## Background
Data-centre technicians replace failed drives while the server keeps running. They need a 2.5-inch SATA solid-state drive in its own hot-swap carrier, pushed into an existing bay from the aisle. The need is 300,000 a year.

## Goals
- One hand swaps it without tools, and never needs more than 15 N to seat or free the plug, which resists with 20 N.
- The carrier locks itself in. Release is deliberate: 2 to 8 N.
- While it is pulled out, its grip leaves 25 mm for gloved fingers.
- Two backplane LEDs are visible at the front.
- Static reaches the chassis before the plug mates.
- Capacity is 1.92 TB at 6 Gb/s. Supply lasts 10 ms after sudden removal, to save buffered data.

## Constraints
- Drive to SFF-8201, 15 mm class; plug to SFF-8223.
- Bay grooves: 13.2 mm high, floors 77 mm apart.
- Bay latch lip, on the left: 1 to 2 mm thick, edge 38.2 mm from the drive's centre line, rear face 110.4 mm ahead of the seated drive's connector end. Behind it is room 6 mm high, out to 44 mm.
- Carriers stack at 17 mm. The metal above starts 2 mm ahead of the lip's rear face. A metal wall stands 40.2 mm right of the centre line.
- Seated, nothing stands more than 10 mm ahead of the lip's rear face (rack door).
- The grip survives 30 N with the drive jammed.
- Supply 5 V, 6 W at peak. Fans draw 0.4 l/s of air through each front; it may warm by 15 K.
- The front screens radio noise, with no opening over 7 mm across.
- Mass at most 180 g. Plastic pieces over 4 g are flame class V-0. Life is 500 swaps.
- Mechanical parts and assembly cost at most USD 9, without the populated board.

## Design

## A 20 N plug and a 15 N hand

The hand may give 15 N and the plug takes 20 N, so the carrier needs leverage. The rack door allows only 10 mm ahead of the lip, yet the grip needs 25 mm of finger room. The grip must therefore fold flat.

| Choice | Option | Result at the brief's limits |
|---|---|---|
| Seating | push and snap | hand feels the full 20 N: fails |
| | thumb screw | many turns, and no folding grip |
| | **folding lever on the bay's lip** | force and grip in one piece |
| Load path to the drive | front staked to plastic rails | a jammed pull hangs on stake heads |
| | steel tray under the drive | takes 0.5 mm of the 2.25 mm air gap between drives |
| | **steel strip on each side** | short path, air gap stays free |
| Drive case | milled aluminium | machine time does not suit USD 9 |
| | die-cast zinc | adds about 80 g in the floors alone: 230 g |
| | **die-cast aluminium** | threads, heat path and mass all fit |

The lever's free end is 50.8 mm from its pivot, and the lip's edge 5.9 mm. The ratio is 8.6 when shut. At 40 degrees open the tab's face is inclined and the ratio falls to about 4.7, so the plug costs at most 20 / 4.7 = 4.3 N before friction. The tab draws in the last 5.2 to 6.2 mm, depending on the lip's thickness. On the way out a tooth on the lever's heel pushes against the lip's front at a ratio of about 5.6.

The lever opens 55 degrees to a shoulder and becomes the handle. Its tab then lies inside the lip's edge and passes it on the way in.

## Where a jammed lever's load goes

With 30 N at the lever's end, the pivot pin sees 30 × (8.6 + 1) = 288 N when closing and 30 × (5.6 + 1) = 198 N when opening. Two 1.8 mm plastic stakes with heads 0.75 mm high would carry the opening load at 198 / (2π × 1.8 × 0.75) = 23 MPa in shear. That is too much for heat-formed heads that also creep.

So the left strip, or liner, ends in a fork. Its two 0.5 mm ears hold the 2.5 mm pin and lead the force to the drive's screws. Bearing stress in the ears is 288 / (2 × 2.5 × 0.5) = 115 MPa. The pin sits about 3 mm inboard of the strip, so the load also bends the fork. I therefore ask for quarter-hard 304, with a yield of 515 MPa; that alone is not enough, and the fork's neck must be strengthened too.

The right liner has a flange staked to the front body, and steadies it.

## Sliding in a 13.2 mm groove

The rails are moulded, 2.6 mm thick on the left and 2.9 mm on the right. Their bodies are 12.2 mm high, 12.9 mm at the front end, and run free. Only two bowed leaves per rail, 14.1 mm over their crests, touch the groove. Each gives 0.45 mm. As a cantilever 10 mm long and 1.05 mm thick it sees 3 × 2400 × 1.05 × 0.45 / (2 × 10²) = 17 MPa.

The screw heads pass through notches and clamp steel, not plastic, so creep cannot loosen them. One M3 × 3.5 screw serves all four holes. It enters 2.9 mm; the standard allows 3.

## A release that is not knocked open

The lever's hook snaps behind a sliding button. They overlap by 2.0 mm and the button moves 2.7 mm. Its spring gives 0.78 N/mm: 2.7 N at rest and 4.8 N at the end. The button is acetal, because it slides on PC-ABS at every swap. A torsion spring round the pin then swings the lever out.

## Screening, static and air through one front

A 0.08 mm spring-steel shield covers the front body's back. Ten fingers press on the metal above and two on the wall at the right. The tenth stands close beside the ninth, because the upper right corner would otherwise stay open about 9 mm across. The top fingers touch about 8 mm before home; the plug's tongues are 5.2 mm long. The shield is clamped to the right liner, which is screwed to the drive, and a tongue also reaches towards the drive's case.

Air enters above and below the lever's waist, through about 120 mm². At 0.4 l/s that is 3.3 m/s. It passes a honeycomb 3.7 mm across flats, then flows outside the closed case.

The LEDs sit at the rear, so two clear pipes in the right rail carry their light forward. That needs no wiring or second board.

## Heat and power in the drive

The chips lie under the board and press on the base through pads squeezed from 2 to 1.6 mm. For the 1.7 W controller the pad costs 1.7 × 0.0016 / (3 × 0.000196) = 4.6 K. The lid seats only on the board, at its corners and under three posts, and the seam stays 0.2 mm open over a spigot. The four screws therefore clamp the board, not the rim.

Four 512 GB flash chips give 2.05 TB raw. Capacitors among the board's small parts, which are not drawn here, are to hold the supply up when the drive is pulled.

## Pieces, materials and processes

| Pieces | Material | Process | What it asks of the shape |
|---|---|---|---|
| Front body, lever, rails | PC-ABS V0 | injection moulding | draft of 0.6 to 1 degree, cored backs |
| Button | acetal | injection moulding | side pin for the spring socket |
| Light pipes | PC | moulding in polished cavities | gentle bend |
| Shield | 301 spring strip | progressive stamping | one thickness, rounded bends |
| Liners | 304 strip, quarter hard | progressive stamping | bend radius of one thickness, reliefs |
| Lever spring | 301 wire, 0.45 mm | wire bending | a leg at each end |
| Button spring | spring steel wire, 0.4 mm | coiling | seats at both ends |
| Base, lid | aluminium A380 | die casting, then machining | draft, 1.5 mm floors |
| Board | FR4 | laminating, reflow | parts on one side |
| Pads, label | silicone, PET | die cutting | round corners |

At 300,000 a year the tools pay for themselves. A zinc lever would be stronger, but the cost aim favours the plastic one. Pin, screws, plug and chips are bought.

## Assembly order

1. Lay the torsion spring in the lever. Put the lever into the front body open, and turn it shut, which winds the spring.
2. From behind, add the button with its spring, then the shield.
3. Lay the pipes in the right rail. Stake each rail to its liner.
4. Stake the right liner to the front. Push the left fork round the lever's hub and press the pin in from below.
5. Solder the board. Close it into the base with pads, lid and four M2 screws, then add the label.
6. Lower the drive between the rails and fit four M3 screws.

## Check against the brief

| Target | Verdict |
|---|---|
| One hand, no tools | met: slide, swing, pull |
| Locks itself in | met: the hook holds behind the button by 2.0 mm |
| Hand force 15 N | to be tested; plug's share 4.3 N, and the hook's ramp about 2.5 N, before friction |
| Release 2 to 8 N | met: 2.7 to 4.8 N from the spring, about 6 N with friction |
| Finger room 25 mm | missed over most of the lever, where it is less than 25 mm; 28 mm at the hook. Question to the buyer: is 25 mm near the free end enough? If not, lever and front must be redrawn for more room before release. To be worked out is a wider swing or a longer lever whose tab still passes inside the lip's edge |
| Lights visible | to be tested |
| Static first | met at nominal size: 8 mm against 5.2 mm |
| 1.92 TB | met: 4 × 512 GB = 2.05 TB raw |
| 6 Gb/s | to be tested |
| Hold-up 10 ms | to be tested, once the capacitors are sized for at least 6 × 0.01 = 0.06 J |
| 5 V, 6 W at peak | to be tested; controller and flash take 1.7 + 4 × 0.7 = 4.5 W |
| Drive standard | met: 14.75 mm high with label; plug 4.8 mm off centre and 3.5 mm up, to SFF-8223 |
| Bay fit | met: rails 76.35 mm wide in 77, latch out to 42.0 mm in 44 and 5 mm high in 6 |
| 10 mm ahead of the lip | met: 7.8 mm |
| 30 N, jammed | not shown: fork and tab must be strengthened, as told below, then tested |
| Air rise 15 K | met at 0.4 l/s: 6 / (1.2 × 1005 × 0.0004) = 12.4 K |
| Openings 7 mm | met for the shield's holes: 6.1 mm at the fork's windows; met at the upper right corner: √(3.85² + 4.2²) = 5.7 mm between the last top finger and the side finger, and seen from the front 6.7 mm between the side fingers of stacked carriers; missed at its left edge, where a gap about 1 mm wide runs the plate's full 13 mm; screening to be tested. Before release the left edge needs contact fingers too, clear of the lever's swinging heel and tab; to be worked out is which metal of the bay they can press on there. Their friction adds to the hand force, as the corner finger's does |
| 180 g | met: 150 g |
| V-0 over 4 g | met by PC-ABS V0 and FR4; button and pipes are lighter. The flash pad, 2.05 cm³ of filled silicone, may pass 4 g and must be ordered as V-0 |
| 500 swaps | to be tested |
| USD 9 | not costed: pieces, tools and assembly are to be priced before release; served by moulded plastics, cast case, stamped strip and one type of carrier screw |

The model does not yet contain the changes named in this table: it still has the lever and front with the smaller finger room, its shield lacks contact fingers at the left edge, and its fork and tab are not strengthened.

Three weak spots remain. The lever's tab reaches an estimated 45 MPa at 30 N, close to what PC-ABS bears, so it needs a deeper section or a stronger material. The fork bends under its offset load: its 7.8 mm neck alone would see 288 × 2.9 / (7.8 × 0.5² / 6) = 2570 MPa, far over the yield. The neck must be stiffened or backed before release, and annealed strip must not replace the quarter-hard. The shield's earth tongue ends level with the case at nominal size and does not press on it, so the dependable earth path is the right liner; the tongue must be lengthened until it presses, or left out.

design.py (build123d, millimetres) builds the pieces and their assembly, and ends with product, the parts list, where each made piece names the folder of its shop programs. Its other words: bodies: what moves as one, the first standing still; joins: how the copies of a body hold; joints: a tree, each at 0 in the pose drawn; after: joints that move first; holds_by: the pair that keeps a setting, or hand, or load; stops: copies that meet at the end of a range; springs: their two ends; order: each copy with the way it comes from, and how far; show: about six seconds of the product at work; part_of: the larger machine; yearly: how many are made in a year; spec: the ratings, loads, sizes and flows of such a product; turn: leaves its place by turning; tools: tool points with their payload. Part 1 of 2:

FILE: design.py
"""2.5-inch SATA solid-state drive in a hot-swap carrier.

The carrier's pieces have y = 0 at the lever's face; those of its front have z = 0 at half its height.
The drive's pieces have their origin in the middle of the drive's underside.
"""
from math import cos, radians, sin, tan

from build123d import *


DRAFT, SHORT_DRAFT, CORE_DRAFT = 0.6, 1, 3  # deep mouldings; shallow ones and the case; inside the case

# Drive case: outline and M3 holes to SFF-8201; with its label it is 14.75 high, in the middle of 15 +0 -0.5
DRIVE_W, DRIVE_L, DRIVE_H, DRIVE_R, DRIVE_FRONT, DRIVE_Z = 69.85, 100.2, 14.65, 2, 17.2, 0.25
DRIVE_Y, REAR = DRIVE_FRONT + DRIVE_L / 2, DRIVE_L / 2
MOUNT_Y, MOUNT_Z, MOUNT_X = (REAR - 90.6, REAR - 14), 3, 61.72 / 2
MOUNTS = [(side * MOUNT_X, y) for y in MOUNT_Y for side in (-1, 1)]
MOUNT_D, MOUNT_CORE, MOUNT_LEAD, MOUNT_THREAD, MOUNT_DRILLED = 3, 2.5, 3.75, 3.5, 4.3
CASE_WALL, CASE_FILLET, BOSS_R, SEAM = 1.5, 0.8, 3, 7.9
SEAM_GAP, SPIGOT_T, SPIGOT_PLAY = 0.2, 1.2, 0.1  # the lid seats on the board alone, and its spigot closes the seam
LID_RIM = SEAM + SEAM_GAP
LID_CHAMFER, RECESS_D, RECESS_DEPTH, LID_HOLE = 1.4, 4.2, 2.3, 2.5
CASE_SCREWS = [(side * x, y) for x, y in ((27.6, -46), (30.9, 42.4)) for side in (-1, 1)]
CASE_SCREW_D = 2
LABEL_W, LABEL_Y, LABEL_T, LABEL_R = 58, (-36.5, 36), 0.1, 2

# Board, with its parts underneath, over the base
BOARD_Z, BOARD_T, BOARD_GAP, BOARD_HOLE = 5.5, 1.2, 0.3, 2.2
BOARD_TOP = BOARD_Z + BOARD_T
CHIP_H, CONTROLLER, CONTROLLER_AT = 1.2, (14, 14), (-7, 20)
FLASH, FLASH_Y, FLASH_PITCH, FLASH_COUNT = (12, 18), -10, 15, 4
FLASH_AT = [((i - (FLASH_COUNT - 1) / 2) * FLASH_PITCH, FLASH_Y) for i in range(FLASH_COUNT)]
FLASH_ROW = ((FLASH_COUNT - 1) * FLASH_PITCH + FLASH[0], FLASH[1])
PAD_T, PAD_R, PAD_SQUEEZE = 2, 1, 0.4
PAD_Z = BOARD_Z - CHIP_H - PAD_T + PAD_SQUEEZE
POSTS, POST_D = [(-FLASH_PITCH, FLASH_Y), (FLASH_PITCH, FLASH_Y), (CONTROLLER_AT[0], CONTROLLER_AT[1] + 4.6)], 3

# SATA plug with 7 + 15 contacts, placed to SFF-8223
PLUG_X, PLUG_Z, PLUG_W, PLUG_FRONT, PLUG_GAP, PLUG_PLAY = 4.8, 3.5, 42.4, 42.6, 0.2, 0.5
PLUG_NOTCH = ((PLUG_X - PLUG_W / 2 - PLUG_PLAY, PLUG_X + PLUG_W / 2 + PLUG_PLAY), 20, PLUG_FRONT - PLUG_GAP + 10)
LOCK_D, LOCK_HOLE, LOCK_Y = 1.5, 1.6, PLUG_FRONT - 2.1  # two board locks place it, and take the socket's force
LOCKS = [(PLUG_X + side * (PLUG_W / 2 - 2), LOCK_Y) for side in (-1, 1)]
TONGUE_T, TONGUE_L, SIGNAL_W, POWER_W, KEY_GAP, KEY = 1.23, 5.2, 10.41, 20.57, 2.41, (1.15, 2.4)
CONTACT_PITCH, CONTACT_W, CONTACT_T, TAIL = 1.27, 0.84, 0.15, 3
KEY_X = PLUG_X + (SIGNAL_W - POWER_W) / 2
CONTACTS = {f"S{n}": KEY_X - (9.5 - n) * CONTACT_PITCH for n in range(1, 8)}
CONTACTS |= {f"P{n}": KEY_X + (1.5 + n) * CONTACT_PITCH for n in range(1, 16)}
MATE_FIRST = "S1 S4 S7 P3 P4 P5 P6 P7 P10 P12 P13".split()  # ground and pre-charge

# Front body
HEIGHT, FACE, PARTING, BACK, WALL, GAP = 15, 1, 4, 15.5, 1.2, 0.3
MID = HEIGHT / 2
BODY_X, FACE_RIGHT, OPENING, WINDOW_RIGHT = (-37.2, 38.4), 38.8, 12.8, 34
SHIELD_BED, BED_DEPTH = (-33.8, 36.7), 0.13
CHANNELS, CHANNEL_H = ((-23.2, -6.3), (-3.9, 10)), 12.2
LATCH_X, LIP_H, PIPE_ROOM = (12, 31.5), 10.4, (33.7, 37.35)
POCKET_RIGHT, POCKET_FLOOR, POCKET_H, FUNNEL = -23, 13, 10.7, 1
LAMP_X, LAMP_Z, LAMP_WINDOW = 36.25, 3.4, (1.9, 2.8)
PEG_D, PEG_HEAD, PEG_PLAY = 1.8, (3, 0.75), 0.25  # heat stakes
PEGS = [(x, side * z) for x, z in ((-26.5, 4.4), (11, 2.1), (32.5, 4.1)) for side in (-1, 1)]

# Lever
LEVER_X, LEVER_H, LEVER_BACK, LEVER_SKIN = (-39.3, 18.5), 14.8, PARTING - GAP, 1.6
WAIST_X, WAIST_H, HEEL_W, HEEL_OUT = (-24.2, 8.3), 7.8, 3.3, 0.8
GROOVE_X, TAG_X, TAG_H = (15.6, 17), (-35, -25.6), 13
# Heel and tab straddle the bay's latch lip, 1 to 2 thick, whose edge lies 0.2 outside the left rail
TAB_TIP, TAB_Y, TAB_H, TAB_LAND = -42, (7, 12), 5, 1
TOOTH_TIP, TOOTH_LAND, THROAT_R = -41, 1.5, 1  # the heel's tooth, and the root of the tab
PIVOT, SWING, HUB_X, HUB_H, RUN = (-32.3, 6.5), 55, (-34.6, -29.8), 9, 0.15
PIN_D, PIN_L, PIN_HOLE, PIN_BORE, KNURL = 2.5, 14, 2.55, 2.7, (2.7, 1.6)
HOOK_X, BARB_TIP, BARB_PLAY, RAMP, COIL_ROOM = (14, 16.4), 18.8, 0.2, 30, 3
RIB_H, RIB_GAP, RIB_END, RIB_LOW, RIB_ROOM = 7.4, 4, 9.5, 5.2, 4.5  # the two ribs behind the waist

# Lever spring, about the pivot: one leg bears on the hub pocket's floor, the other in the lever's channel
WIRE, COIL_R, COIL_PITCH, COIL_TURNS, LEG_ANGLES = 0.45, 1.7, 0.48, 4, (30, -17)
WRAP = 360 * COIL_TURNS + 180 + LEG_ANGLES[1] - LEG_ANGLES[0]
COIL_H = COIL_PITCH * WRAP / 360
COIL_ENDS = [(-side * COIL_R * sin(radians(angle)), side * COIL_R * cos(radians(angle)), -side * COIL_H / 2) for angle, side in zip(LEG_ANGLES, (1, -1))]
CRADLE_R = COIL_R + WIRE / 2 + 0.1
LEG_SEATS = (POCKET_FLOOR - WIRE / 2 - PIVOT[1], LEVER_SKIN + WIRE / 2 - PIVOT[1])
LEG_TIPS = [(x + (seat - y) / tan(radians(angle)), seat, z) for (x, y, z), seat, angle in zip(COIL_ENDS, LEG_SEATS, LEG_ANGLES)]

# Release button
BUTTON_X, BUTTON_H, BUTTON_FACE, GRIP_X, GRIP_RISE = (19.3, 28.7), 10, 0.3, (25.2, 26.8), 1
CATCH_Y, NOSE, NOSE_H, RUNNER_H, STROKE = PARTING + WALL + 0.2, 2.5, 6.5, 11.7, 2.7
SPRING_X, SPRING_Y, SPRING_D, SPRING_WIRE = (20.5, 32.6), 8, 4, 0.4

# EMI shield: the paths run along the middle of the strip. A finger gives 0.5 at 1.3 N, and its foot slides forward
SHIELD_T, SHIELD_R, PLATE_X, PLATE_H = 0.08, 0.8, (-37.2, 38.2), 13
PLATE_Y, SKIN_Z = BACK + SHIELD_T / 2, MID - SHIELD_T / 2
FINGER_W, FINGER_PITCH, FINGER_COUNT, FINGER_MID = 3.5, 7.8, 9, -0.5
FINGER_X = [FINGER_MID + (i - (FINGER_COUNT - 1) / 2) * FINGER_PITCH for i in range(FINGER_COUNT)]
LAND_X = [x + FINGER_PITCH / 2 for x in FINGER_X[:-1]]
CORNER_X = FINGER_X[-1] + FINGER_PITCH / 2  # one more finger, in place of a land, closes the right corner
FINGER_PATH = [(PLATE_Y, PLATE_H / 2), (PLATE_Y, 8.3), (12.2, 10), (6, SKIN_Z), (5.2, SKIN_Z)]
LAND_PATH = [(PLATE_Y, PLATE_H / 2), (PLATE_Y, SKIN_Z), (5.6, SKIN_Z)]
FLANGE_PATH = [(PLATE_Y, -PLATE_H / 2), (PLATE_Y, -SKIN_Z), (5, -SKIN_Z)]
FLANGE_W, FLANGE_NOTCH = CORNER_X - FINGER_X[0] + FINGER_W, 3.8
EARTH_X, EARTH_W, EARTH_WINDOW = -26.5, 3, (3.6, 4.9)
EARTH_PATH = [(PLATE_Y, EARTH_WINDOW[1] / 2), (PLATE_Y, 1.7), (DRIVE_FRONT, -1.9)]
SIDE_PATH = [(PLATE_X[1], PLATE_Y), (39.1, PLATE_Y), (40.7, 12.8), (38.5, 6), (38.5, 5.2)]
SIDE_W, SIDE_Z, SIDE_R, BEAD = 3.3, 3.65, 1.2, (3.6, 0.6, 0.09)
VENT_X, VENT_Z, VENT = 25.9, (2.3, 3.4), (4.8, 0.6)
HEX_AF, HEX_PITCH, HEX_FIRST, HEX_COLUMNS = 3.7, (3.6, 4.2), -21, 9

# Rails and their liners, with x = 0 on the face between them
LINER_T, LINER_R, LINER_Z, LINER_END, MOUNT_HOLE = 0.5, 0.5, (0.9, 12.4), 114, 3.3
RAIL_X = DRIVE_W / 2 + LINER_T
RIGHT_T, LEFT_T, RAIL_Y, RAIL_Z = 2.9, 2.6, (BACK + SHIELD_T, 116), (0.8, 13)
ROOT_Y, ROOT_Z, JOINT_Y = (23, 28), (0.6, 13.5), (63, 77)
BOW_Y, BOW_CRESTS = (33.5, 49.5), (0, 14.1)  # the bay's groove, 13.2 high, presses each bow in by 0.45
BOW_T, BOW_SLOT, BOW_ROOT = 1.05, 1, 51.5
SCREW_Y, SCREW_Z, SCREW_L, SCREW_HEAD = [DRIVE_Y + y for y in MOUNT_Y], DRIVE_Z + MOUNT_Z, 3.5, (4.5, 2.3)
NOTCH_W, NOTCH_R = (5.5, 7), 2.5
STUD_Z = 3.5
STUDS = [(y, STUD_Z) for y in (21.5, 55, 89, 110)]  # heat stakes, sunk in the liner
STUD_D, STUD_L, STUD_HOLE, STUD_SINK, STUD_CONE, STUD_HEAD = 1.6, 0.82, 1.75, 3, 120, 2.86

# The right liner's flange, and the left one's fork, whose two ears carry the pivot pin
LINER_PATH = [(8.6 - RAIL_X, RAIL_Y[0] + LINER_T / 2), (-LINER_T / 2, RAIL_Y[0] + LINER_T / 2), (-LINER_T / 2, LINER_END)]
LINER_HOLES = [(x, z, PEG_D + PEG_PLAY) for x, z in PEGS if x > 0] + [(VENT_X, side * sum(VENT_Z) / 2, 2.5) for side in (-1, 1)]
FORK_Y, FORK_GAP, EAR_Z, EAR_NOSE = (8.6, 17.4), TAB_H + 0.4, HUB_H / 2 + RUN, PARTING
EAR_END, RELIEF_W, RELIEF_DEPTH = 16.6, 1, 0.25
FORK_H, EAR_R = 2 * (EAR_Z - LINER_R), DRIVE_W / 2 - LINER_R + PIVOT[0]
FORK_ROOM = (-RAIL_X - 0.25, PIVOT[0] + EAR_R + RUN)
FORK_WEB = [(FORK_Y[0], MID - FORK_H / 2), (FORK_Y[1] + RELIEF_W, MID - FORK_H / 2), (FORK_Y[1] + 2, LINER_Z[0]), (LINER_END, LINER_Z[0]),
            (LINER_END, LINER_Z[1]), (FORK_Y[1] + 2, LINER_Z[1]), (FORK_Y[1] + RELIEF_W, MID + FORK_H / 2), (FORK_Y[0], MID + FORK_H / 2),
            (FORK_Y[0], MID + FORK_GAP / 2), (RAIL_Y[0], MID + FORK_GAP / 2), (RAIL_Y[0], MID - FORK_GAP / 2), (FORK_Y[0], MID - FORK_GAP / 2)]
RELIEF_R = (RELIEF_W ** 2 / 4 + RELIEF_DEPTH ** 2) / (2 * RELIEF_DEPTH)
RELIEFS = [(FORK_Y[1] + RELIEF_W / 2, MID + side * (FORK_H / 2 + RELIEF_R - RELIEF_DEPTH)) for side in (-1, 1)]

# Light pipes
PIPE_W, PIPE_H, PIPE_FACE, PIPE_Z = 1.4, 1.2, 2.3, (6.7, 9.2)
LUG_Y, LUG, PIPE_PLAY = 20, (2.5, 1), 0.2

UP = (Align.CENTER, Align.CENTER, Align.MIN)
DOWN = (Align.CENTER, Align.CENTER, Align.MAX)


def ahead(y):
    """An upright plane that faces the front."""
    return Plane.XZ.offset(-y)


def behind(y):
    """An upright plane that faces the rear."""
    return Plane((0, y, 0), x_dir=(1, 0, 0), z_dir=(0, 1, 0))


def span(ends, height, at=0, mode=Mode.ADD):
    """A rectangle between two ends."""
    with Locations((sum(ends) / 2, at)):
        return Rectangle(abs(ends[1] - ends[0]), height, mode=mode)


def mirrored(half):
    """A polygon from the corners of its upper half."""
    return Polygon(*[(x, -y) for x, y in half], *half[::-1], align=None)


def polar(centre, radius, angle):
    return centre[0] + radius * cos(radians(angle)), centre[1] + radius * sin(radians(angle))


def drafted(sketch, amount, angle=DRAFT, mode=Mode.ADD):
    """Extrudes the sketch, and drafts its sides so that it narrows."""
    plane = sketch.workplanes[0] if amount > 0 else sketch.workplanes[0].reverse()
    solids = extrude(amount=amount, mode=Mode.PRIVATE).solids()
    add([solid.draft(solid.faces().filter_by(plane, reverse=True), plane, angle) for solid in solids], mode=mode)


def bent_strip(path, thickness=SHIELD_T, radius=SHIELD_R):
    """The section of a strip that is bent along a path."""
    with BuildSketch() as section:
        with BuildLine():
            FilletPolyline(*path, radius=radius + thickness / 2)
        trace(line_width=thickness)
    return section.sketch


def lever_outline(gap=0):
    slope = (LEVER_H - WAIST_H) / 2
    with BuildSketch() as outline:
        mirrored([(LEVER_X[0], LEVER_H / 2), (WAIST_X[0] - slope, LEVER_H / 2), (WAIST_X[0], WAIST_H / 2),
                  (WAIST_X[1], WAIST_H / 2), (WAIST_X[1] + slope, LEVER_H / 2), (LEVER_X[1], LEVER_H / 2)])
        if gap:
            offset(amount=gap, kind=Kind.INTERSECTION)
    return outline.sketch


def hub_pocket():
    """The room in the front body for the liner's fork, and for the lever's hub, ribs, tab and heel to swing in."""
    knuckle, outside = PIVOT[1] - PARTING, BODY_X[0] - 1
    with BuildPart() as pocket:
        for right, floor in ((POCKET_RIGHT, POCKET_FLOOR), (FORK_ROOM[1], BACK)):
            with BuildSketch(behind(PARTING)) as sketch:
                span((outside, right), POCKET_H)
            drafted(sketch, floor - PARTING)
        with BuildSketch(Plane.YZ.offset(CHANNELS[0][1] - 0.5)):  # a funnel in the web between the air channels centres the closing lever
            half = RIB_H / 2 + RUN
            mirrored([(PARTING, half + FUNNEL), (PARTING + 1.5 * FUNNEL, half), (PARTING + RIB_ROOM, half - 0.04)])
        extrude(amount=CHANNELS[1][0] - CHANNELS[0][1] + 1)
        with BuildSketch():  # the shoulder that stops the open lever
            foot = polar(PIVOT, TAB_Y[1] - PIVOT[1], 90 - SWING)
            near, far = (polar(foot, (y - foot[1]) / sin(radians(SWING)), 180 - SWING) for y in (POCKET_FLOOR, BACK - 0.6))
            Polygon(near, (near[0] + 1, near[1]), (near[0] + 1, BACK), (far[0] - 0.02, BACK), far, align=None)
        extrude(amount=TAB_H / 2 + 0.5, both=True, mode=Mode.SUBTRACT)
        with BuildSketch():  # round the knuckle
            tangent = polar(PIVOT, knuckle, 265 - SWING)
            Polygon((outside, PARTING), (PIVOT[0], PARTING), PIVOT, tangent, polar(tangent, 7, 175 - SWING), align=None)
            with Locations(PIVOT):
                Circle(knuckle, mode=Mode.SUBTRACT)
        extrude(amount=MID + 1, both=True)
    return pocket.part


def make_front_body(staked=True):
    left, right = BODY_X
    with BuildPart() as body:
        with BuildSketch(ahead(PARTING)) as face:  # two bars, the button's window and the lamp panel
            span((left, FACE_RIGHT), HEIGHT)
            chamfer(face.vertices().group_by(Axis.X)[-1], 0.5)
            span((left, WINDOW_RIGHT), OPENING, mode=Mode.SUBTRACT)
            add(lever_outline(GAP), mode=Mode.SUBTRACT)
        drafted(face, PARTING - FACE, SHORT_DRAFT)
        rim = body.faces().filter_by(Plane.XZ).group_by(Axis.Y)[0].edges()
        chamfer(rim.filter_by(lambda edge: abs(edge.center().Z) > MID - 0.4 or edge.center().X > FACE_RIGHT - 0.4), 0.25)
        with BuildSketch(ahead(FACE + 1.5)):
            with Locations((LAMP_X, LAMP_Z), (LAMP_X, -LAMP_Z)):
                Rectangle(*LAMP_WINDOW)
        extrude(amount=1.5, both=True, mode=Mode.SUBTRACT)
        with BuildSketch(behind(PARTING)) as shell:  # with a bed for the shield above and below
            span(BODY_X, HEIGHT)
            chamfer(shell.vertices().group_by(Axis.X)[-1], 0.5)
            for z in (-MID, MID):
                span(SHIELD_BED, 2 * BED_DEPTH, z, Mode.SUBTRACT)
        drafted(shell, BACK - PARTING)
        with BuildSketch(Plane.YZ.offset(SHIELD_BED[0])):  # clears the shield's bends
            for side in (-1, 1):
                Polygon((BACK, side * (MID - 1)), (BACK, side * MID), (BACK - 1, side * MID), align=None)
        extrude(amount=SHIELD_BED[1] - SHIELD_BED[0], mode=Mode.SUBTRACT)
        with BuildSketch(ahead(BACK)) as sketch:  # air channels
            for ends in CHANNELS:
                span(ends, CHANNEL_H)
        drafted(sketch, BACK - PARTING, mode=Mode.SUBTRACT)
        for height, pipe_left, front in ((CHANNEL_H, PIPE_ROOM[0], PARTING + WALL), (LIP_H, WINDOW_RIGHT + WALL, PARTING)):
            with BuildSketch(ahead(BACK)) as sketch:  # the button's track behind two lips, and the pipes' room
                span(LATCH_X, height)
                span((pipe_left, PIPE_ROOM[1]), height)
            drafted(sketch, BACK - front, mode=Mode.SUBTRACT)
        with BuildSketch(Plane.YZ.offset(SPRING_X[1])):  # the seat of the button spring
            SlotCenterPoint((BACK, 0), (SPRING_Y, 0), SPRING_D + 0.2)
        extrude(amount=LATCH_X[1] - SPRING_X[1] - 1, mode=Mode.SUBTRACT)
        add(hub_pocket(), mode=Mode.SUBTRACT)
        with Locations(PIVOT):
            Cylinder(PIN_HOLE / 2, HEIGHT, mode=Mode.SUBTRACT)
        head_d, head_h = PEG_HEAD
        for x, z in PEGS:
            grip = SHIELD_T + (LINER_T if x > 0 else 0)
            shank = grip if staked else grip + head_h * (head_d / PEG_D) ** 2 - 0.4
            with Locations(behind(BACK)), Locations((x, z)):
                Cylinder(PEG_D / 2, shank, align=UP)
                with Locations((0, 0, shank)):
                    if staked:
                        Cylinder(head_d / 2, head_h, align=UP)
                    else:  # a point finds the holes
                        Cone(PEG_D / 2, PEG_D / 4, 0.7, align=UP)
    return body.part


def lever_throat():
    """The notch between heel and tab, which takes the bay's latch lip."""
    root, mouth = BODY_X[0], TAB_TIP - 10
    flare = (root - mouth) * tan(radians(SHORT_DRAFT))
    with BuildPart() as throat:
        with BuildSketch() as sketch:
            Polygon((mouth, LEVER_BACK), (root, LEVER_BACK), (root, TAB_Y[0]), (mouth, TAB_Y[0] + flare), align=None)
            fillet(sketch.vertices().group_by(Axis.X)[-1].sort_by(Axis.Y)[-1], THROAT_R)
        extrude(amount=TAB_H, both=True)
    return throat.part

def make_lever():
    left, right = LEVER_X
    barb_y, land = CATCH_Y + BARB_PLAY, TAB_Y[0] + TAB_LAND
    point = polar((BARB_TIP, barb_y + 0.6), 5.6, 90 + RAMP)
    with BuildPart() as lever:
        with BuildSketch():  # seen from above: bay tab, hub and ribs; the hook with its ramp
            Polygon((TAB_TIP - 0.1, LEVER_BACK), (RIB_END, LEVER_BACK), (RIB_END - 1, RIB_LOW), (HUB_X[1], TAB_Y[1]),
                    (TAB_TIP + (TAB_Y[1] - land) / tan(radians(SWING)), TAB_Y[1]), (TAB_TIP, land), align=None)
            Polygon((HOOK_X[0] - 1, LEVER_BACK), (HOOK_X[1], LEVER_BACK), (HOOK_X[1], barb_y), (BARB_TIP, barb_y),
                    (BARB_TIP, barb_y + 0.6), point, (HOOK_X[0], point[1]), align=None)
        extrude(amount=MID, both=True)
        with BuildSketch(behind(LEVER_BACK)) as sketch:
            span((TAB_TIP - 1, right + 1), TAB_H)
            span((HUB_X[0], RIB_END + 1), RIB_H)
            span(HUB_X, HUB_H)
        drafted(sketch, TAB_Y[1], mode=Mode.INTERSECT)
        add(lever_throat(), mode=Mode.SUBTRACT)
        with BuildSketch(ahead(LEVER_BACK)) as sketch:  # the waisted bar
            add(lever_outline())
        drafted(sketch, LEVER_BACK + HEEL_OUT, SHORT_DRAFT)
        with BuildSketch():  # the face lies behind the flared heel
            Polygon((left + 0.4, -HEEL_OUT), (right + 1, -HEEL_OUT), (right + 1, 0), (left + HEEL_W, 0), align=None)
        extrude(amount=MID, both=True, mode=Mode.SUBTRACT)
        rim = lever.faces().filter_by(Plane.XZ).filter_by_position(Axis.Y, -0.01, 0.01).edges()
        chamfer(rim.filter_by(lambda edge: WAIST_X[0] - 3 < edge.center().X < WAIST_X[1] + 3), 0.35)
        with BuildSketch(ahead(LEVER_BACK)) as sketch:  # the heel's tooth levers the drive out against the lip
            span((TOOTH_TIP, left + 1), TAB_H)
        drafted(sketch, LEVER_BACK, SHORT_DRAFT)
        with BuildSketch():
            Polygon((TOOTH_TIP, LEVER_BACK - TOOTH_LAND), (TOOTH_TIP, 0), (left + 0.06, 0), align=None)
        extrude(amount=TAB_H, both=True, mode=Mode.SUBTRACT)
        with BuildSketch(ahead(0)) as sketch:  # recess for a tag
            slope = (TAG_H - RIB_H) / 2
            mirrored([(TAG_X[0], TAG_H / 2), (TAG_X[1] - slope, TAG_H / 2), (TAG_X[1], RIB_H / 2)])
            fillet(sketch.vertices(), 0.4)
        extrude(amount=-0.3, mode=Mode.SUBTRACT)
        with BuildSketch(ahead(0)):  # the groove runs round the free end
            span(GROOVE_X, HEIGHT)
        extrude(amount=-0.7, mode=Mode.SUBTRACT)
        with BuildSketch(behind(0)):
            for z in (-MID, MID):
                span(GROOVE_X, 1.4, z)
        extrude(amount=LEVER_BACK - 0.8, mode=Mode.SUBTRACT)
        with BuildSketch(ahead(TAB_Y[1])) as sketch:  # channel for the spring, narrow in the hub, whose cheeks carry the tab
            span((PIVOT[0] - CRADLE_R - 0.1, RIB_END + 1), COIL_ROOM)
            span((HUB_X[1] + 2, RIB_END + 1), RIB_GAP)
        drafted(sketch, TAB_Y[1] - LEVER_SKIN, mode=Mode.SUBTRACT)
        with BuildSketch(behind(LEVER_SKIN)) as sketch:  # a cradle holds the coil in line with the pin
            span((PIVOT[0] - CRADLE_R - 1, PIVOT[0] + CRADLE_R + 1), COIL_ROOM - 1, 0.75)
        drafted(sketch, PIVOT[1] - LEVER_SKIN - 0.7)
        with Locations(PIVOT):
            Cylinder(CRADLE_R, COIL_ROOM - 0.12, mode=Mode.SUBTRACT)
        with BuildSketch(ahead(LEVER_BACK)) as sketch:  # the head is cored from behind
            for side in (-1, 1):
                span((left + 1.4, TAG_X[1] - slope), 1.6, side * (HUB_H / 2 + 0.9))
        drafted(sketch, LEVER_BACK - LEVER_SKIN, SHORT_DRAFT, mode=Mode.SUBTRACT)
        with Locations(PIVOT):
            Cylinder(PIN_BORE / 2, HEIGHT, mode=Mode.SUBTRACT)
    return lever.part


def make_button():
    left, right = BUTTON_X
    with BuildPart() as button:
        with BuildSketch(ahead(CATCH_Y)) as sketch:  # cap
            span(BUTTON_X, BUTTON_H)
        drafted(sketch, CATCH_Y - BUTTON_FACE, SHORT_DRAFT)
        with BuildSketch(ahead(BUTTON_FACE)) as sketch:  # rib for the finger
            span(GRIP_X, BUTTON_H - 0.2)
        drafted(sketch, GRIP_RISE, 5)
        with BuildSketch():  # the nose that holds the lever's hook, with its ramp
            tip, front = left - NOSE, CATCH_Y - WALL
            Polygon((tip, CATCH_Y), (tip, front + 0.8), (tip + 0.8 * tan(radians(RAMP)), front), (left + 0.5, front), (left + 0.5, CATCH_Y), align=None)
        extrude(amount=NOSE_H / 2, both=True)
        with BuildSketch(behind(CATCH_Y)) as sketch:  # two long runners, which pass the hook, and their web
            span((LATCH_X[0] + 0.1, right), RUNNER_H)
            span((LATCH_X[0], right), BUTTON_H - 2 * WALL, mode=Mode.SUBTRACT)
            span((left, left + 3), RUNNER_H)
        drafted(sketch, BACK - 0.2 - CATCH_Y)
        with BuildSketch(ahead(CATCH_Y)) as sketch:
            span((left + 3, right - WALL), BUTTON_H - 2 * WALL)
        drafted(sketch, CATCH_Y - BUTTON_FACE - LEVER_SKIN, SHORT_DRAFT, mode=Mode.SUBTRACT)
        with Locations(Plane.YZ.offset(SPRING_X[0])), Locations((SPRING_Y, 0)):  # a socket keeps the spring close behind the cap
            Cylinder(SPRING_D / 2 + 0.1, 3, align=UP, mode=Mode.SUBTRACT)
    return button.part


def make_button_spring():
    with BuildPart() as spring:
        with BuildSketch():
            Circle(SPRING_D / 2)
            Circle(SPRING_D / 2 - SPRING_WIRE, mode=Mode.SUBTRACT)
        extrude(amount=SPRING_X[1] - SPRING_X[0])
    return spring.part


def make_lever_spring():
    with BuildPart() as spring:
        with BuildSketch(Plane.XY.offset(-COIL_H / 2 - WIRE / 2)):
            Circle(COIL_R + WIRE / 2 + 0.01)
            Circle(COIL_R - WIRE / 2 - 0.01, mode=Mode.SUBTRACT)
        extrude(amount=COIL_H + WIRE + 0.01)
        for root, tip in zip(COIL_ENDS, LEG_TIPS):
            with BuildSketch(Plane(root, z_dir=Vector(tip) - root)):
                Circle(WIRE / 2)
            extrude(amount=(Vector(tip) - root).length)
    return spring.part


def shield_holes():
    """Honeycomb behind the lever, slots behind the button, and windows for the light pipes and the fork."""
    with BuildSketch() as holes:
        with Locations(*[(HEX_FIRST + i * HEX_PITCH[0], row * HEX_PITCH[1]) for i in range(HEX_COLUMNS) for row in ((-0.5, 0.5) if i % 2 else (-1, 0, 1))]):
            RegularPolygon(HEX_AF / 2, 6, major_radius=False)
        Rectangle(DRIVE_W, HEX_PITCH[1] + HEX_AF, mode=Mode.INTERSECT)
        with Locations(*[(VENT_X, side * z) for z in VENT_Z for side in (-1, 1)]):
            Rectangle(*VENT)
        for side, z in zip((-1, 1), PIPE_Z):
            inner, outer = z - MID - side * (PIPE_H / 2 + GAP), side * (LAMP_Z + LAMP_WINDOW[1] / 2)
            span((LAMP_X - 1.1, LAMP_X + 1.1), abs(outer - inner), (outer + inner) / 2)
            inner, outer = FORK_GAP / 2 - RUN, EAR_Z + LINER_T + RUN
            span(FORK_ROOM, outer - inner, side * (outer + inner) / 2)
        fillet(holes.vertices(), 0.25)
    return holes.sketch


def make_finger():
    apex, foot = (Vector(0, *corner) for corner in FINGER_PATH[2:4])
    slope = Plane((apex + foot) / 2, x_dir=apex - foot, z_dir=Vector(1, 0, 0).cross(apex - foot))
    length, width, rise = BEAD
    with BuildPart() as finger:
        with BuildSketch(Plane.YZ):
            add(bent_strip(FINGER_PATH))
        extrude(amount=FINGER_W / 2, both=True)
        for side, mode in ((1, Mode.ADD), (-1, Mode.SUBTRACT)):  # an embossed bead stiffens it
            with BuildSketch(slope.offset(side * SHIELD_T / 2)) as sketch:
                SlotOverall(length + 2 * rise, width + 2 * rise)
            drafted(sketch, rise, 45, mode=mode)
    return finger.part


def make_shield():
    finger = make_finger()
    with BuildPart() as shield:
        with BuildSketch(ahead(PLATE_Y)):
            span(PLATE_X, PLATE_H)
            add(shield_holes(), mode=Mode.SUBTRACT)
            with Locations(*PEGS):
                Circle((PEG_D + PEG_PLAY) / 2, mode=Mode.SUBTRACT)
            with Locations((EARTH_X, 0)):
                Rectangle(*EARTH_WINDOW, mode=Mode.SUBTRACT)
        extrude(amount=SHIELD_T / 2, both=True)
        with BuildSketch(Plane.YZ.offset(EARTH_X)):
            add(bent_strip(EARTH_PATH))
        extrude(amount=EARTH_W / 2, both=True)
        with Locations(*[(x, 0) for x in (*FINGER_X, CORNER_X)]):
            add(finger)
        with BuildSketch(*[Plane.YZ.offset(x) for x in LAND_X]):  # flat lands between the fingers
            add(bent_strip(LAND_PATH))
        extrude(amount=FINGER_W / 2, both=True)
        with BuildSketch(Plane.YZ.offset((FINGER_X[0] + CORNER_X) / 2)):  # for the fingers of the carrier below
            add(bent_strip(FLANGE_PATH))
        extrude(amount=FLANGE_W / 2, both=True)
        with Locations((*PIVOT, -MID)):  # lets the pin in
            Box(FLANGE_NOTCH, FLANGE_NOTCH, 1, mode=Mode.SUBTRACT)
        with BuildSketch(Plane.XY.offset(SIDE_Z), Plane.XY.offset(-SIDE_Z)):
            add(bent_strip(SIDE_PATH, radius=SIDE_R))
        extrude(amount=SIDE_W / 2, both=True)
    return shield.part


def pipe_grooves():
    """The grooves for the light pipes in the right rail, each with a notch for the pipe's lug."""
    with BuildPart() as grooves:
        with BuildSketch(Plane.YZ):
            for side, z in zip((-1, 1), PIPE_Z):
                span(RAIL_Y, PIPE_H + PIPE_PLAY, z)
                with Locations((LUG_Y, z + side * LUG[1] / 2)):
                    Rectangle(LUG[0] + PIPE_PLAY, PIPE_H + LUG[1] + PIPE_PLAY)
            for y, width in zip(SCREW_Y, NOTCH_W):  # no thin web is left over the screws' notches
                with Locations((y, PIPE_Z[0] - 1.2)):
                    Rectangle(width - 1, 2)
        extrude(amount=2 * (LAMP_X - RAIL_X))
    return grooves.part


def make_rail(thickness, staked, grooved):
    (front, end), (low, high) = RAIL_Y, RAIL_Z
    outside, bow_mid = Plane.YZ.offset(thickness), sum(BOW_Y) / 2
    with BuildPart() as rail:
        with BuildSketch(Plane.YZ) as sketch:
            Polygon((front, ROOT_Z[0]), (SCREW_Y[0], ROOT_Z[0]), (SCREW_Y[0], low), (end - 5, low), (end, low + 1), (end, high - 0.6),
                    (end - 4, high), (ROOT_Y[1], high), (ROOT_Y[0], ROOT_Z[1]), (front, ROOT_Z[1]), align=None)
            for z, crest in zip(RAIL_Z, BOW_CRESTS):  # bowed strips take up the play in the bay's groove
                with BuildLine():
                    ThreePointArc((BOW_Y[0], z), (bow_mid, crest), (BOW_Y[1], z))
                    Line((BOW_Y[0], z), (BOW_Y[1], z))
                make_face()
            for y, width in zip(SCREW_Y, NOTCH_W):  # the screws' heads pass the plastic and seat on the liner, inside all sliding faces
                with Locations((y, 0)):
                    RectangleRounded(width, 2 * (SCREW_Z + NOTCH_R), NOTCH_R, mode=Mode.SUBTRACT)
        drafted(sketch, thickness, SHORT_DRAFT)
        with BuildSketch(outside) as sketch:  # each bow is a leaf, free at its front end
            for z, crest, way in zip(RAIL_Z, BOW_CRESTS, (-1, 1)):
                under = way * (BOW_T + BOW_SLOT / 2)
                SlotArc(Edge.make_three_point_arc((BOW_Y[0], z - under), (bow_mid, crest - under), (BOW_Y[1], z - under)), BOW_SLOT)
                SlotCenterPoint(((BOW_Y[1] + BOW_ROOT) / 2, z - under), (BOW_ROOT, z - under), BOW_SLOT)
                with Locations((BOW_Y[0] - 0.1, z)):
                    Rectangle(BOW_SLOT, 2 * BOW_T + 2 * BOW_SLOT + 0.1)
            with Locations((SCREW_Y[1] - 8, 4)):
                Rectangle(2.4, 1.1)
        drafted(sketch, -thickness, mode=Mode.SUBTRACT)
        with BuildSketch(outside):  # shallow round marks and two panels
            with Locations((bow_mid, 4.8), (end - 5.5, 4.8)):
                Circle(2.3)
            span((end - 16, end - 5), 4, high)
            span((BOW_ROOT + 1.5, JOINT_Y[0]), 4, high)
        extrude(amount=-0.1, mode=Mode.SUBTRACT)
        with BuildSketch(ahead(JOINT_Y[0])):  # the seam behind the upper bow, and a short one behind that
            Polygon((0, high - 0.25), (thickness - 0.2, high - 0.25), (thickness - 0.2, high - 2), (thickness, high - 2), (thickness, high), (0, high), align=None)
        with BuildSketch(ahead(JOINT_Y[1])):
            span((0, 1), 0.4, high)
        extrude(amount=0.5, mode=Mode.SUBTRACT)
        with BuildSketch():  # lead-in
            Polygon((thickness, end - 3), (thickness, end), (thickness - 0.6, end), align=None)
        extrude(amount=HEIGHT, mode=Mode.SUBTRACT)
        with BuildSketch(Plane.YZ) as sketch:  # cored from inside
            with Locations(((STUDS[1][0] + STUDS[2][0]) / 2, STUD_Z)), GridLocations(15.5, 0, 2, 1):
                RectangleRounded(14, 2.8, 0.8)
        drafted(sketch, thickness - 1.6, SHORT_DRAFT, mode=Mode.SUBTRACT)
        if grooved:
            add(pipe_grooves(), mode=Mode.SUBTRACT)
        slope = tan(radians(STUD_CONE / 2))
        top = LINER_T - (STUD_SINK - STUD_HEAD) / 2 / slope
        with Locations(*[Plane((0, y, z), z_dir=(-1, 0, 0)) for y, z in STUDS]):
            Cylinder(STUD_D / 2, top if staked else STUD_L, align=UP)
            if staked:
                with Locations((0, 0, top)):
                    Cone(STUD_D / 2, STUD_HEAD / 2, (STUD_HEAD - STUD_D) / 2 / slope, align=DOWN)
    return rail.part


def make_right_rail(staked=True):
    return make_rail(RIGHT_T, staked, grooved=True)


def make_left_rail(staked=True):
    """Its outer face is like the right one's"""
    return mirror(make_rail(LEFT_T, staked, grooved=False), Plane.YZ)


def pierce_liner(side):
    """Holes for the drive's screws, and countersinks for the rail's stakes."""
    with Locations(*[Plane((-side * LINER_T, y, SCREW_Z), z_dir=(-side, 0, 0)) for y in SCREW_Y]):
        Hole(MOUNT_HOLE / 2, LINER_T)
    with Locations(*[Plane((-side * LINER_T, y, z), z_dir=(-side, 0, 0)) for y, z in STUDS]):
        CounterSinkHole(STUD_HOLE / 2, STUD_SINK / 2, LINER_T, STUD_CONE)


def make_right_liner():
    """Its flange bridges the button's track, and backs the thin shield there"""
    with BuildPart() as liner:
        with BuildSketch(Plane.XY.offset(LINER_Z[0])):
            add(bent_strip(LINER_PATH, LINER_T, LINER_R))
        extrude(amount=ROOT_Z[1] - LINER_Z[0])
        with BuildSketch(Plane.YZ):
            Polygon((ROOT_Y[0] - 4, ROOT_Z[1]), (ROOT_Y[0], LINER_Z[1]), (LINER_END, LINER_Z[1]), (LINER_END, ROOT_Z[1]), align=None)
        extrude(amount=-LINER_T, mode=Mode.SUBTRACT)
        pierce_liner(1)
        with Locations(ahead(RAIL_Y[0])):
            for x, z, diameter in LINER_HOLES:
                with Locations((x - RAIL_X, MID + z)):
                    Hole(diameter / 2, LINER_T)
    return liner.part


def make_left_liner():
    """Carries the lever's force in steel, from the pivot pin straight to the drive's screws"""
    pin_x, bend_x = RAIL_X + PIVOT[0], LINER_T + LINER_R
    with BuildPart() as liner:
        with BuildSketch(Plane.YZ):
            Polygon(*FORK_WEB, align=None)
            with Locations(*RELIEFS):  # a round relief ends each bend
                Circle(RELIEF_R, mode=Mode.SUBTRACT)
        extrude(amount=LINER_T)
        pierce_liner(-1)
        for side in (-1, 1):
            z = MID + side * (EAR_Z + LINER_T / 2)
            with BuildSketch(ahead(FORK_Y[1])):
                add(bent_strip([(LINER_T / 2, MID + side * FORK_GAP / 2), (LINER_T / 2, z), (pin_x, z)], LINER_T, LINER_R))
            extrude(amount=FORK_Y[1] - FORK_Y[0])
            with BuildSketch(Plane.XY.offset(z)):
                nose = EAR_NOSE + EAR_R
                span((pin_x - EAR_R, pin_x + EAR_R), FORK_Y[1] - nose, (FORK_Y[1] + nose) / 2)
                with Locations((pin_x, nose)):
                    Circle(EAR_R)
            extrude(amount=LINER_T / 2, both=True)
        with BuildSketch():  # the bends run on beside the drive's round corner, and the ears end before its face
            Polygon((bend_x, FORK_Y[1]), (bend_x + FORK_Y[1] - EAR_END, EAR_END), (pin_x + EAR_R, EAR_END), (pin_x + EAR_R, FORK_Y[1]), align=None)
        extrude(amount=HEIGHT, mode=Mode.SUBTRACT)
        with Locations((pin_x, PIVOT[1], MID)):
            Cylinder(PIN_HOLE / 2, HEIGHT, mode=Mode.SUBTRACT)
    return liner.part


def make_light_pipe(side):
    """From the backplane's LED along the rail, widening to its window. side: 1 the upper, -1 the lower."""
    window, groove = MID + side * LAMP_Z, PIPE_Z[side > 0]
    with BuildPart() as pipe:
        with BuildSketch(Plane.YZ):
            with BuildLine():
                for way in (-1, 1):
                    front, rear = window + way * PIPE_FACE / 2, groove + way * PIPE_H / 2
                    Polyline((FACE, window), (FACE, front), (PARTING, front))
                    Spline((PARTING, front), (BACK, rear), tangents=((1, 0), (1, 0)))
                    Polyline((BACK, rear), (RAIL_Y[1], rear), (RAIL_Y[1], groove))
            make_face()
            with Locations((LUG_Y, groove + side * LUG[1] / 2)):
                Rectangle(LUG[0], PIPE_H + LUG[1])
        extrude(amount=PIPE_W / 2, both=True)
    return pipe.part


def make_upper_light_pipe():
    return make_light_pipe(1)


def make_lower_light_pipe():
    return make_light_pipe(-1)


def case_block(rim, top):
    """The outside of a half of the case, from its rim to the height top."""
    with BuildPart() as block:
        with BuildSketch(Plane.XY.offset(rim)) as sketch:
            RectangleRounded(DRIVE_W, DRIVE_L, DRIVE_R)
        drafted(sketch, top - rim, SHORT_DRAFT)
    return block.part


def case_room(bosses, wall=CASE_WALL):
    """The inside of the case, round bosses that run out into the nearest corner."""
    with BuildSketch() as room:
        Rectangle(DRIVE_W - 2 * wall, DRIVE_L - 2 * wall)
        for x, y in bosses:
            with Locations((x + (10 - BOSS_R) * x / abs(x), y + (10 - BOSS_R) * y / abs(y))):
                Rectangle(20, 20, mode=Mode.SUBTRACT)
        fillet(room.vertices(), 1.4)
    return room.sketch

def make_drive_base(drilled=True):
    with BuildPart() as base:
        add(case_block(SEAM, 0))
        with BuildSketch(Plane.XY.offset(SEAM)) as sketch:  # the board lies on the four corners
            add(case_room([]))
        drafted(sketch, BOARD_Z - SEAM, CORE_DRAFT, mode=Mode.SUBTRACT)
        with BuildSketch(Plane.XY.offset(SEAM)) as sketch:
            add(case_room(MOUNTS + CASE_SCREWS[:2]))
        drafted(sketch, CASE_WALL - SEAM, CORE_DRAFT, mode=Mode.SUBTRACT)
        fillet(base.faces().filter_by(Plane.XY).sort_by(Axis.Z)[1].edges(), CASE_FILLET)
        with BuildSketch(Plane.XY.offset(CASE_WALL)) as sketch:  # pedestals take the chips' heat
            for at, (w, l) in ((CONTROLLER_AT, CONTROLLER), ((0, FLASH_Y), FLASH_ROW)):
                with Locations(at):
                    RectangleRounded(w + 3, l + 3, 2.5)
        drafted(sketch, PAD_Z - CASE_WALL, 40)
        with BuildSketch(Plane.XY.offset(SEAM)) as sketch:
            span(*PLUG_NOTCH)
        drafted(sketch, -SEAM, SHORT_DRAFT, mode=Mode.SUBTRACT)
        if drilled:
            with Locations(Plane.XY.reverse()), Locations(*[(x, -y) for x, y in MOUNTS]):
                CounterSinkHole(MOUNT_D / 2, MOUNT_LEAD / 2, BOARD_Z, 90)
            with Locations(*[Plane((side * DRIVE_W / 2, y, MOUNT_Z), z_dir=(side, 0, 0)) for y in MOUNT_Y for side in (-1, 1)]):
                CounterSinkHole(MOUNT_D / 2, MOUNT_LEAD / 2, MOUNT_THREAD, 90)
                Hole(MOUNT_CORE / 2, MOUNT_DRILLED)
            with Locations(*CASE_SCREWS):
                Hole(CASE_SCREW_D / 2, BOARD_Z)
    return base.part


def make_drive_lid(stock=0):
    with BuildPart() as lid:
        add(case_block(LID_RIM, DRIVE_H))
        chamfer(lid.edges().group_by(Axis.Z)[-1], LID_CHAMFER - stock)
        with BuildSketch(Plane.XY.offset(LID_RIM)) as sketch:  # spigot
            add(case_room([], CASE_WALL + SPIGOT_PLAY))
        drafted(sketch, BOARD_TOP - LID_RIM, CORE_DRAFT)
        height = DRIVE_H - CASE_WALL - BOARD_TOP
        with BuildSketch(Plane.XY.offset(BOARD_TOP)) as sketch:
            add(case_room(CASE_SCREWS, CASE_WALL + SPIGOT_PLAY + SPIGOT_T))
        drafted(sketch, height, CORE_DRAFT, mode=Mode.SUBTRACT)
        fillet(lid.faces().filter_by(Plane.XY).sort_by(Axis.Z)[-2].edges(), CASE_FILLET)
        with BuildSketch(Plane.XY.offset(BOARD_TOP)) as sketch:  # only its four corners press the board down
            add(case_room(CASE_SCREWS, 0))
        drafted(sketch, BOARD_GAP, CORE_DRAFT, mode=Mode.SUBTRACT)
        with Locations(*[(x, y, BOARD_TOP) for x, y in POSTS]):  # they back the board against the thermal pads
            Cone(POST_D / 2, POST_D / 2 + height * tan(radians(CORE_DRAFT)), height, align=UP)
        with Locations(*[(x, y, DRIVE_H - RECESS_DEPTH) for x, y in CASE_SCREWS]):
            Cone(RECESS_D / 2, RECESS_D / 2 + 0.1, RECESS_DEPTH + 1, align=UP, mode=Mode.SUBTRACT)
            Cone(LID_HOLE / 2, LID_HOLE / 2 + 0.15, DRIVE_H - RECESS_DEPTH - BOARD_TOP, align=DOWN, mode=Mode.SUBTRACT)
    return lid.part


def make_board():
    """Parts side up: in the drive it lies turned over about y."""
    with BuildPart() as board:
        with BuildSketch() as outline:
            Rectangle(DRIVE_W - 2 * (CASE_WALL + BOARD_GAP), DRIVE_L - 2 * (CASE_WALL + BOARD_GAP))
            (left, right), depth, y = PLUG_NOTCH
            span((-left, -right), depth, y, Mode.SUBTRACT)
            fillet(outline.vertices().filter_by(lambda corner: abs(corner.Y) > PLUG_FRONT), 1.2)
            fillet(outline.vertices().filter_by_position(Axis.Y, LOCK_Y, PLUG_FRONT), 0.6)
            with Locations(*CASE_SCREWS):
                Circle(BOARD_HOLE / 2, mode=Mode.SUBTRACT)
            with Locations(*[(-x, y) for x, y in LOCKS]):
                Circle(LOCK_HOLE / 2, mode=Mode.SUBTRACT)
        extrude(amount=BOARD_T)
    return board.part


def make_sheet_piece(size, thickness, radius):
    with BuildPart() as piece:
        with BuildSketch():
            RectangleRounded(*size, radius)
        extrude(amount=thickness)
    return piece.part


def make_controller_pad():
    return make_sheet_piece(CONTROLLER, PAD_T, PAD_R)


def make_flash_pad():
    return make_sheet_piece(FLASH_ROW, PAD_T, PAD_R)


def make_label():
    return make_sheet_piece((LABEL_W, LABEL_Y[1] - LABEL_Y[0]), LABEL_T, LABEL_R)


def make_chip(size):
    with BuildPart() as chip:
        Box(*size, CHIP_H, align=DOWN)
    return chip.part


def make_contact(first):
    """Lies under the tongue, and rises behind the plug to its pad. Those that mate first are 0.5 longer."""
    low, high, riser = PLUG_Z - TONGUE_T / 2 + CONTACT_T / 2, BOARD_Z - CONTACT_T / 2, PLUG_FRONT - 0.5
    with BuildPart() as contact:
        with BuildSketch(Plane.YZ):
            add(bent_strip([(REAR - (0.5 if first else 1), low), (riser, low), (riser, high), (riser - TAIL, high)], CONTACT_T, CONTACT_T))
        extrude(amount=CONTACT_W / 2, both=True)
    return contact.part


def make_plug():
    ends, top = (PLUG_X - PLUG_W / 2, PLUG_X + PLUG_W / 2), PLUG_Z + TONGUE_T / 2
    with BuildPart() as plug:
        with BuildSketch(ahead(REAR)):
            span(ends, BOARD_TOP - 1, (BOARD_TOP + 1) / 2)
        extrude(amount=REAR - PLUG_FRONT)
        with BuildSketch(ahead(REAR)):  # the mouth, with channels for the socket's guide posts
            span((ends[0] + 2.6, ends[1] - 2.6), 5, PLUG_Z)
            span((ends[0] + 1, ends[1] - 1), KEY[1], PLUG_Z)
        extrude(amount=TONGUE_L, mode=Mode.SUBTRACT)
        with Locations(*[Plane((x, REAR, PLUG_Z), x_dir=(1, 0, 0), z_dir=(0, -1, 0)) for x in (ends[0] + 2.6, ends[1] - 2.6)]):
            Wedge(4.6, 0.7, 3.8, 0.7, 0.7, 3.9, 3.1, rotation=(90, 0, 0), align=(Align.CENTER, Align.MIN, Align.CENTER), mode=Mode.SUBTRACT)
        with BuildSketch(ahead(REAR)):  # two L-shaped tongues key it
            for side, width in ((-1, SIGNAL_W), (1, POWER_W)):
                root = KEY_X + side * KEY_GAP / 2
                span((root, root + side * width), TONGUE_T, PLUG_Z)
                span((root, root + side * KEY[0]), KEY[1], top - KEY[1] / 2)
        extrude(amount=TONGUE_L)
        chamfer(plug.faces().group_by(Axis.Y)[-1].filter_by(lambda face: face.area < 30).edges(), 0.3)
        with Locations(*[(x, y, BOARD_Z) for x, y in LOCKS]):  # feet, each with a metal lock that is soldered through the board
            Box(4, 2 * (PLUG_FRONT - LOCK_Y), 2, align=DOWN)
            Cylinder(LOCK_D / 2, BOARD_T + 0.6, align=UP)
        for name, x in CONTACTS.items():
            add(Pos(x, 0) * make_contact(name in MATE_FIRST), mode=Mode.SUBTRACT)
    return plug.part


def make_screw(d, length, head_d, head_h, key, dome):
    with BuildPart() as screw:
        Cylinder(head_d / 2, head_h, align=UP)
        fillet(screw.edges().sort_by(Axis.Z)[-1], dome)
        Cylinder(d / 2, length, align=DOWN)
        chamfer(screw.edges().sort_by(Axis.Z)[0], d / 10)
        with BuildSketch(Plane.XY.offset(head_h)):
            RegularPolygon(key / 2, 6, major_radius=False)
        extrude(amount=-1.1, mode=Mode.SUBTRACT)
    return screw.part


def make_pin():
    with BuildPart() as pin:
        Cylinder(PIN_D / 2, PIN_L, align=UP)
        Cylinder(KNURL[0] / 2, KNURL[1], align=UP)  # the knurl bites in the lower knuckle, and ends short of the fork's ear
        chamfer(pin.edges().sort_by(Axis.Z)[-1], 0.4)
    return pin.part


if __name__ == "__main__":
    front, drive = Pos(0, 0, MID), Pos(0, DRIVE_Y, DRIVE_Z)
    flash, long_contact, short_contact = make_chip(FLASH), make_contact(True), make_contact(False)
    case_screw = make_screw(CASE_SCREW_D, 12, 3.8, 2, 1.5, 0.2)
    drive_screw = make_screw(MOUNT_D, SCREW_L, *SCREW_HEAD, 2, 0.3)
    assembly = Compound(children=[
        front * make_front_body(),  # Front body-1
        front * make_lever(),  # Lever-1
        Pos(*PIVOT, MID - PIN_L / 2) * make_pin(),  # Pivot pin-1
        Pos(*PIVOT, MID) * make_lever_spring(),  # Lever spring-1
        front * make_button(),  # Release button-1
        Location((SPRING_X[0], SPRING_Y, MID), (0, 90, 0)) * make_button_spring(),  # Button spring-1
        front * make_shield(),  # EMI shield-1
        Pos(RAIL_X, 0) * make_right_rail(),  # Right rail-1
        Pos(-RAIL_X, 0) * make_left_rail(),  # Left rail-1
        Pos(RAIL_X, 0) * make_right_liner(),  # Right liner-1
        Pos(-RAIL_X, 0) * make_left_liner(),  # Left liner-1
        Pos(LAMP_X, 0) * make_upper_light_pipe(),  # Upper light pipe-1
        Pos(LAMP_X, 0) * make_lower_light_pipe(),  # Lower light pipe-1
        *[Location((RAIL_X, y, SCREW_Z), (0, 90, 0)) * drive_screw for y in SCREW_Y],  # Right screw
        *[Location((-RAIL_X, y, SCREW_Z), (0, -90, 0)) * drive_screw for y in SCREW_Y],  # Left screw
        drive * make_drive_base(),  # Drive base-1
        drive * make_drive_lid(),  # Drive lid-1
        *[drive * Pos(x, y, DRIVE_H - RECESS_DEPTH) * case_screw for x, y in CASE_SCREWS],  # Case screw
        drive * Pos(0, sum(LABEL_Y) / 2, DRIVE_H) * make_label(),  # Label-1
        drive * Location((0, 0, BOARD_TOP), (0, 180, 0)) * make_board(),  # Board-1
        drive * Pos(*CONTROLLER_AT, BOARD_Z) * make_chip(CONTROLLER),  # Controller-1
        *[drive * Pos(*at, BOARD_Z) * flash for at in FLASH_AT],  # Flash
        drive * Pos(*CONTROLLER_AT, PAD_Z) * make_controller_pad(),  # Controller thermal pad-1
        drive * Pos(0, FLASH_Y, PAD_Z) * make_flash_pad(),  # Flash thermal pad-1
        drive * make_plug(),  # SATA plug-1
        *[drive * Pos(x, 0) * long_contact for name, x in CONTACTS.items() if name in MATE_FIRST],  # Long contact
        *[drive * Pos(x, 0) * short_contact for name, x in CONTACTS.items() if name not in MATE_FIRST],  # Short contact
    ])


def copies(name, count):
    return [f"{name}-{n + 1}" for n in range(count)]


def made(name, material, finish, **more):
    return {name: {"folder": name.lower().replace(" ", "_"), "material": material, "finish": finish, **more}}


def on_pivot(point):
    return [PIVOT[0] + point[0], PIVOT[1] + point[1], MID + point[2]]


PLUG = "SATA device plug 7+15, 1.27 pitch, surface mount with two board locks, 1.5 A a contact"
DRIVE_SCREW = {"bought": "small-head drive screw M3 x 3.5, head 4.5 x 2.3, hexagon socket, with locking patch", "material": "bolt steel 23MnB4", "finish": "zinc steel",
               "threads": [{"male": True, "d": MOUNT_D, "pitch": 0.5, "from": [0, 0, 0], "to": [0, 0, -SCREW_L]}]}
PLUG_COPIES = ["SATA plug-1", *copies("Long contact", len(MATE_FIRST)), *copies("Short contact", len(CONTACTS) - len(MATE_FIRST))]
CHIPS = ["Controller-1", *copies("Flash", FLASH_COUNT)]

product = {
    "name": "2.5-inch SATA solid-state drive in a hot-swap carrier",
    "yearly": 300000,
    "part_of": "server",
    "pieces": {
        **made("Front body", "PC-ABS V0", "#3c3c3e plastic", set=True),
        **made("Lever", "PC-ABS V0", "#48484a plastic"),
        **made("Release button", "acetal (POM)", "#48484a plastic"),
        **made("Lever spring", "stainless spring steel 301", "stainless steel"),
        **made("Button spring", "spring steel", "blackened steel"),
        **made("EMI shield", "stainless spring steel 301", "stainless steel"),
        **made("Right rail", "PC-ABS V0", "black plastic", set=True),
        **made("Left rail", "PC-ABS V0", "black plastic", set=True),
        **made("Right liner", "stainless steel 304", "stainless steel"),
        **made("Left liner", "stainless steel 304", "stainless steel"),
        **made("Upper light pipe", "PC", "clear"),
        **made("Lower light pipe", "PC", "clear"),
        **made("Drive base", "aluminium A380", "aluminium"),
        **made("Drive lid", "aluminium A380", "aluminium"),
        **made("Board", "FR4", "green"),
        # The pads are soft gap filler, silicone with ceramic in it
        **made("Controller thermal pad", "silicone", "blue rubber"),
        **made("Flash thermal pad", "silicone", "blue rubber"),
        **made("Label", "PET", "white plastic"),
        "Pivot pin": {"bought": "knurled hinge pin 2.5 x 14, solid, straight knurl at one end", "material": "stainless steel 420", "finish": "stainless steel"},
        # One screw for both sides; it enters 2.9, and SFF-8201 allows 3
        "Right screw": DRIVE_SCREW,
        "Left screw": DRIVE_SCREW,
        "Case screw": {"bought": "ISO4762 M2x12", "finish": "zinc steel"},
        "Controller": {"bought": "SATA flash controller chip, BGA-256 14 x 14, 1.7 W", "finish": "black plastic", "grams": 0.5},
        "Flash": {"bought": "NAND flash chip 512 GB, BGA-132 12 x 18, 0.7 W", "finish": "black plastic", "grams": 0.5},
        "SATA plug": {"bought": PLUG, "material": "PPS-GF40", "finish": "black plastic", "grams": 1.4},
        "Long contact": {"bought": PLUG, "material": "phosphor bronze", "finish": "gold"},
        "Short contact": {"bought": PLUG, "material": "phosphor bronze", "finish": "gold"},
    },
    "bodies": {"frame": ["Front body-1"], "lever": ["Lever-1"], "button": ["Release button-1"]},
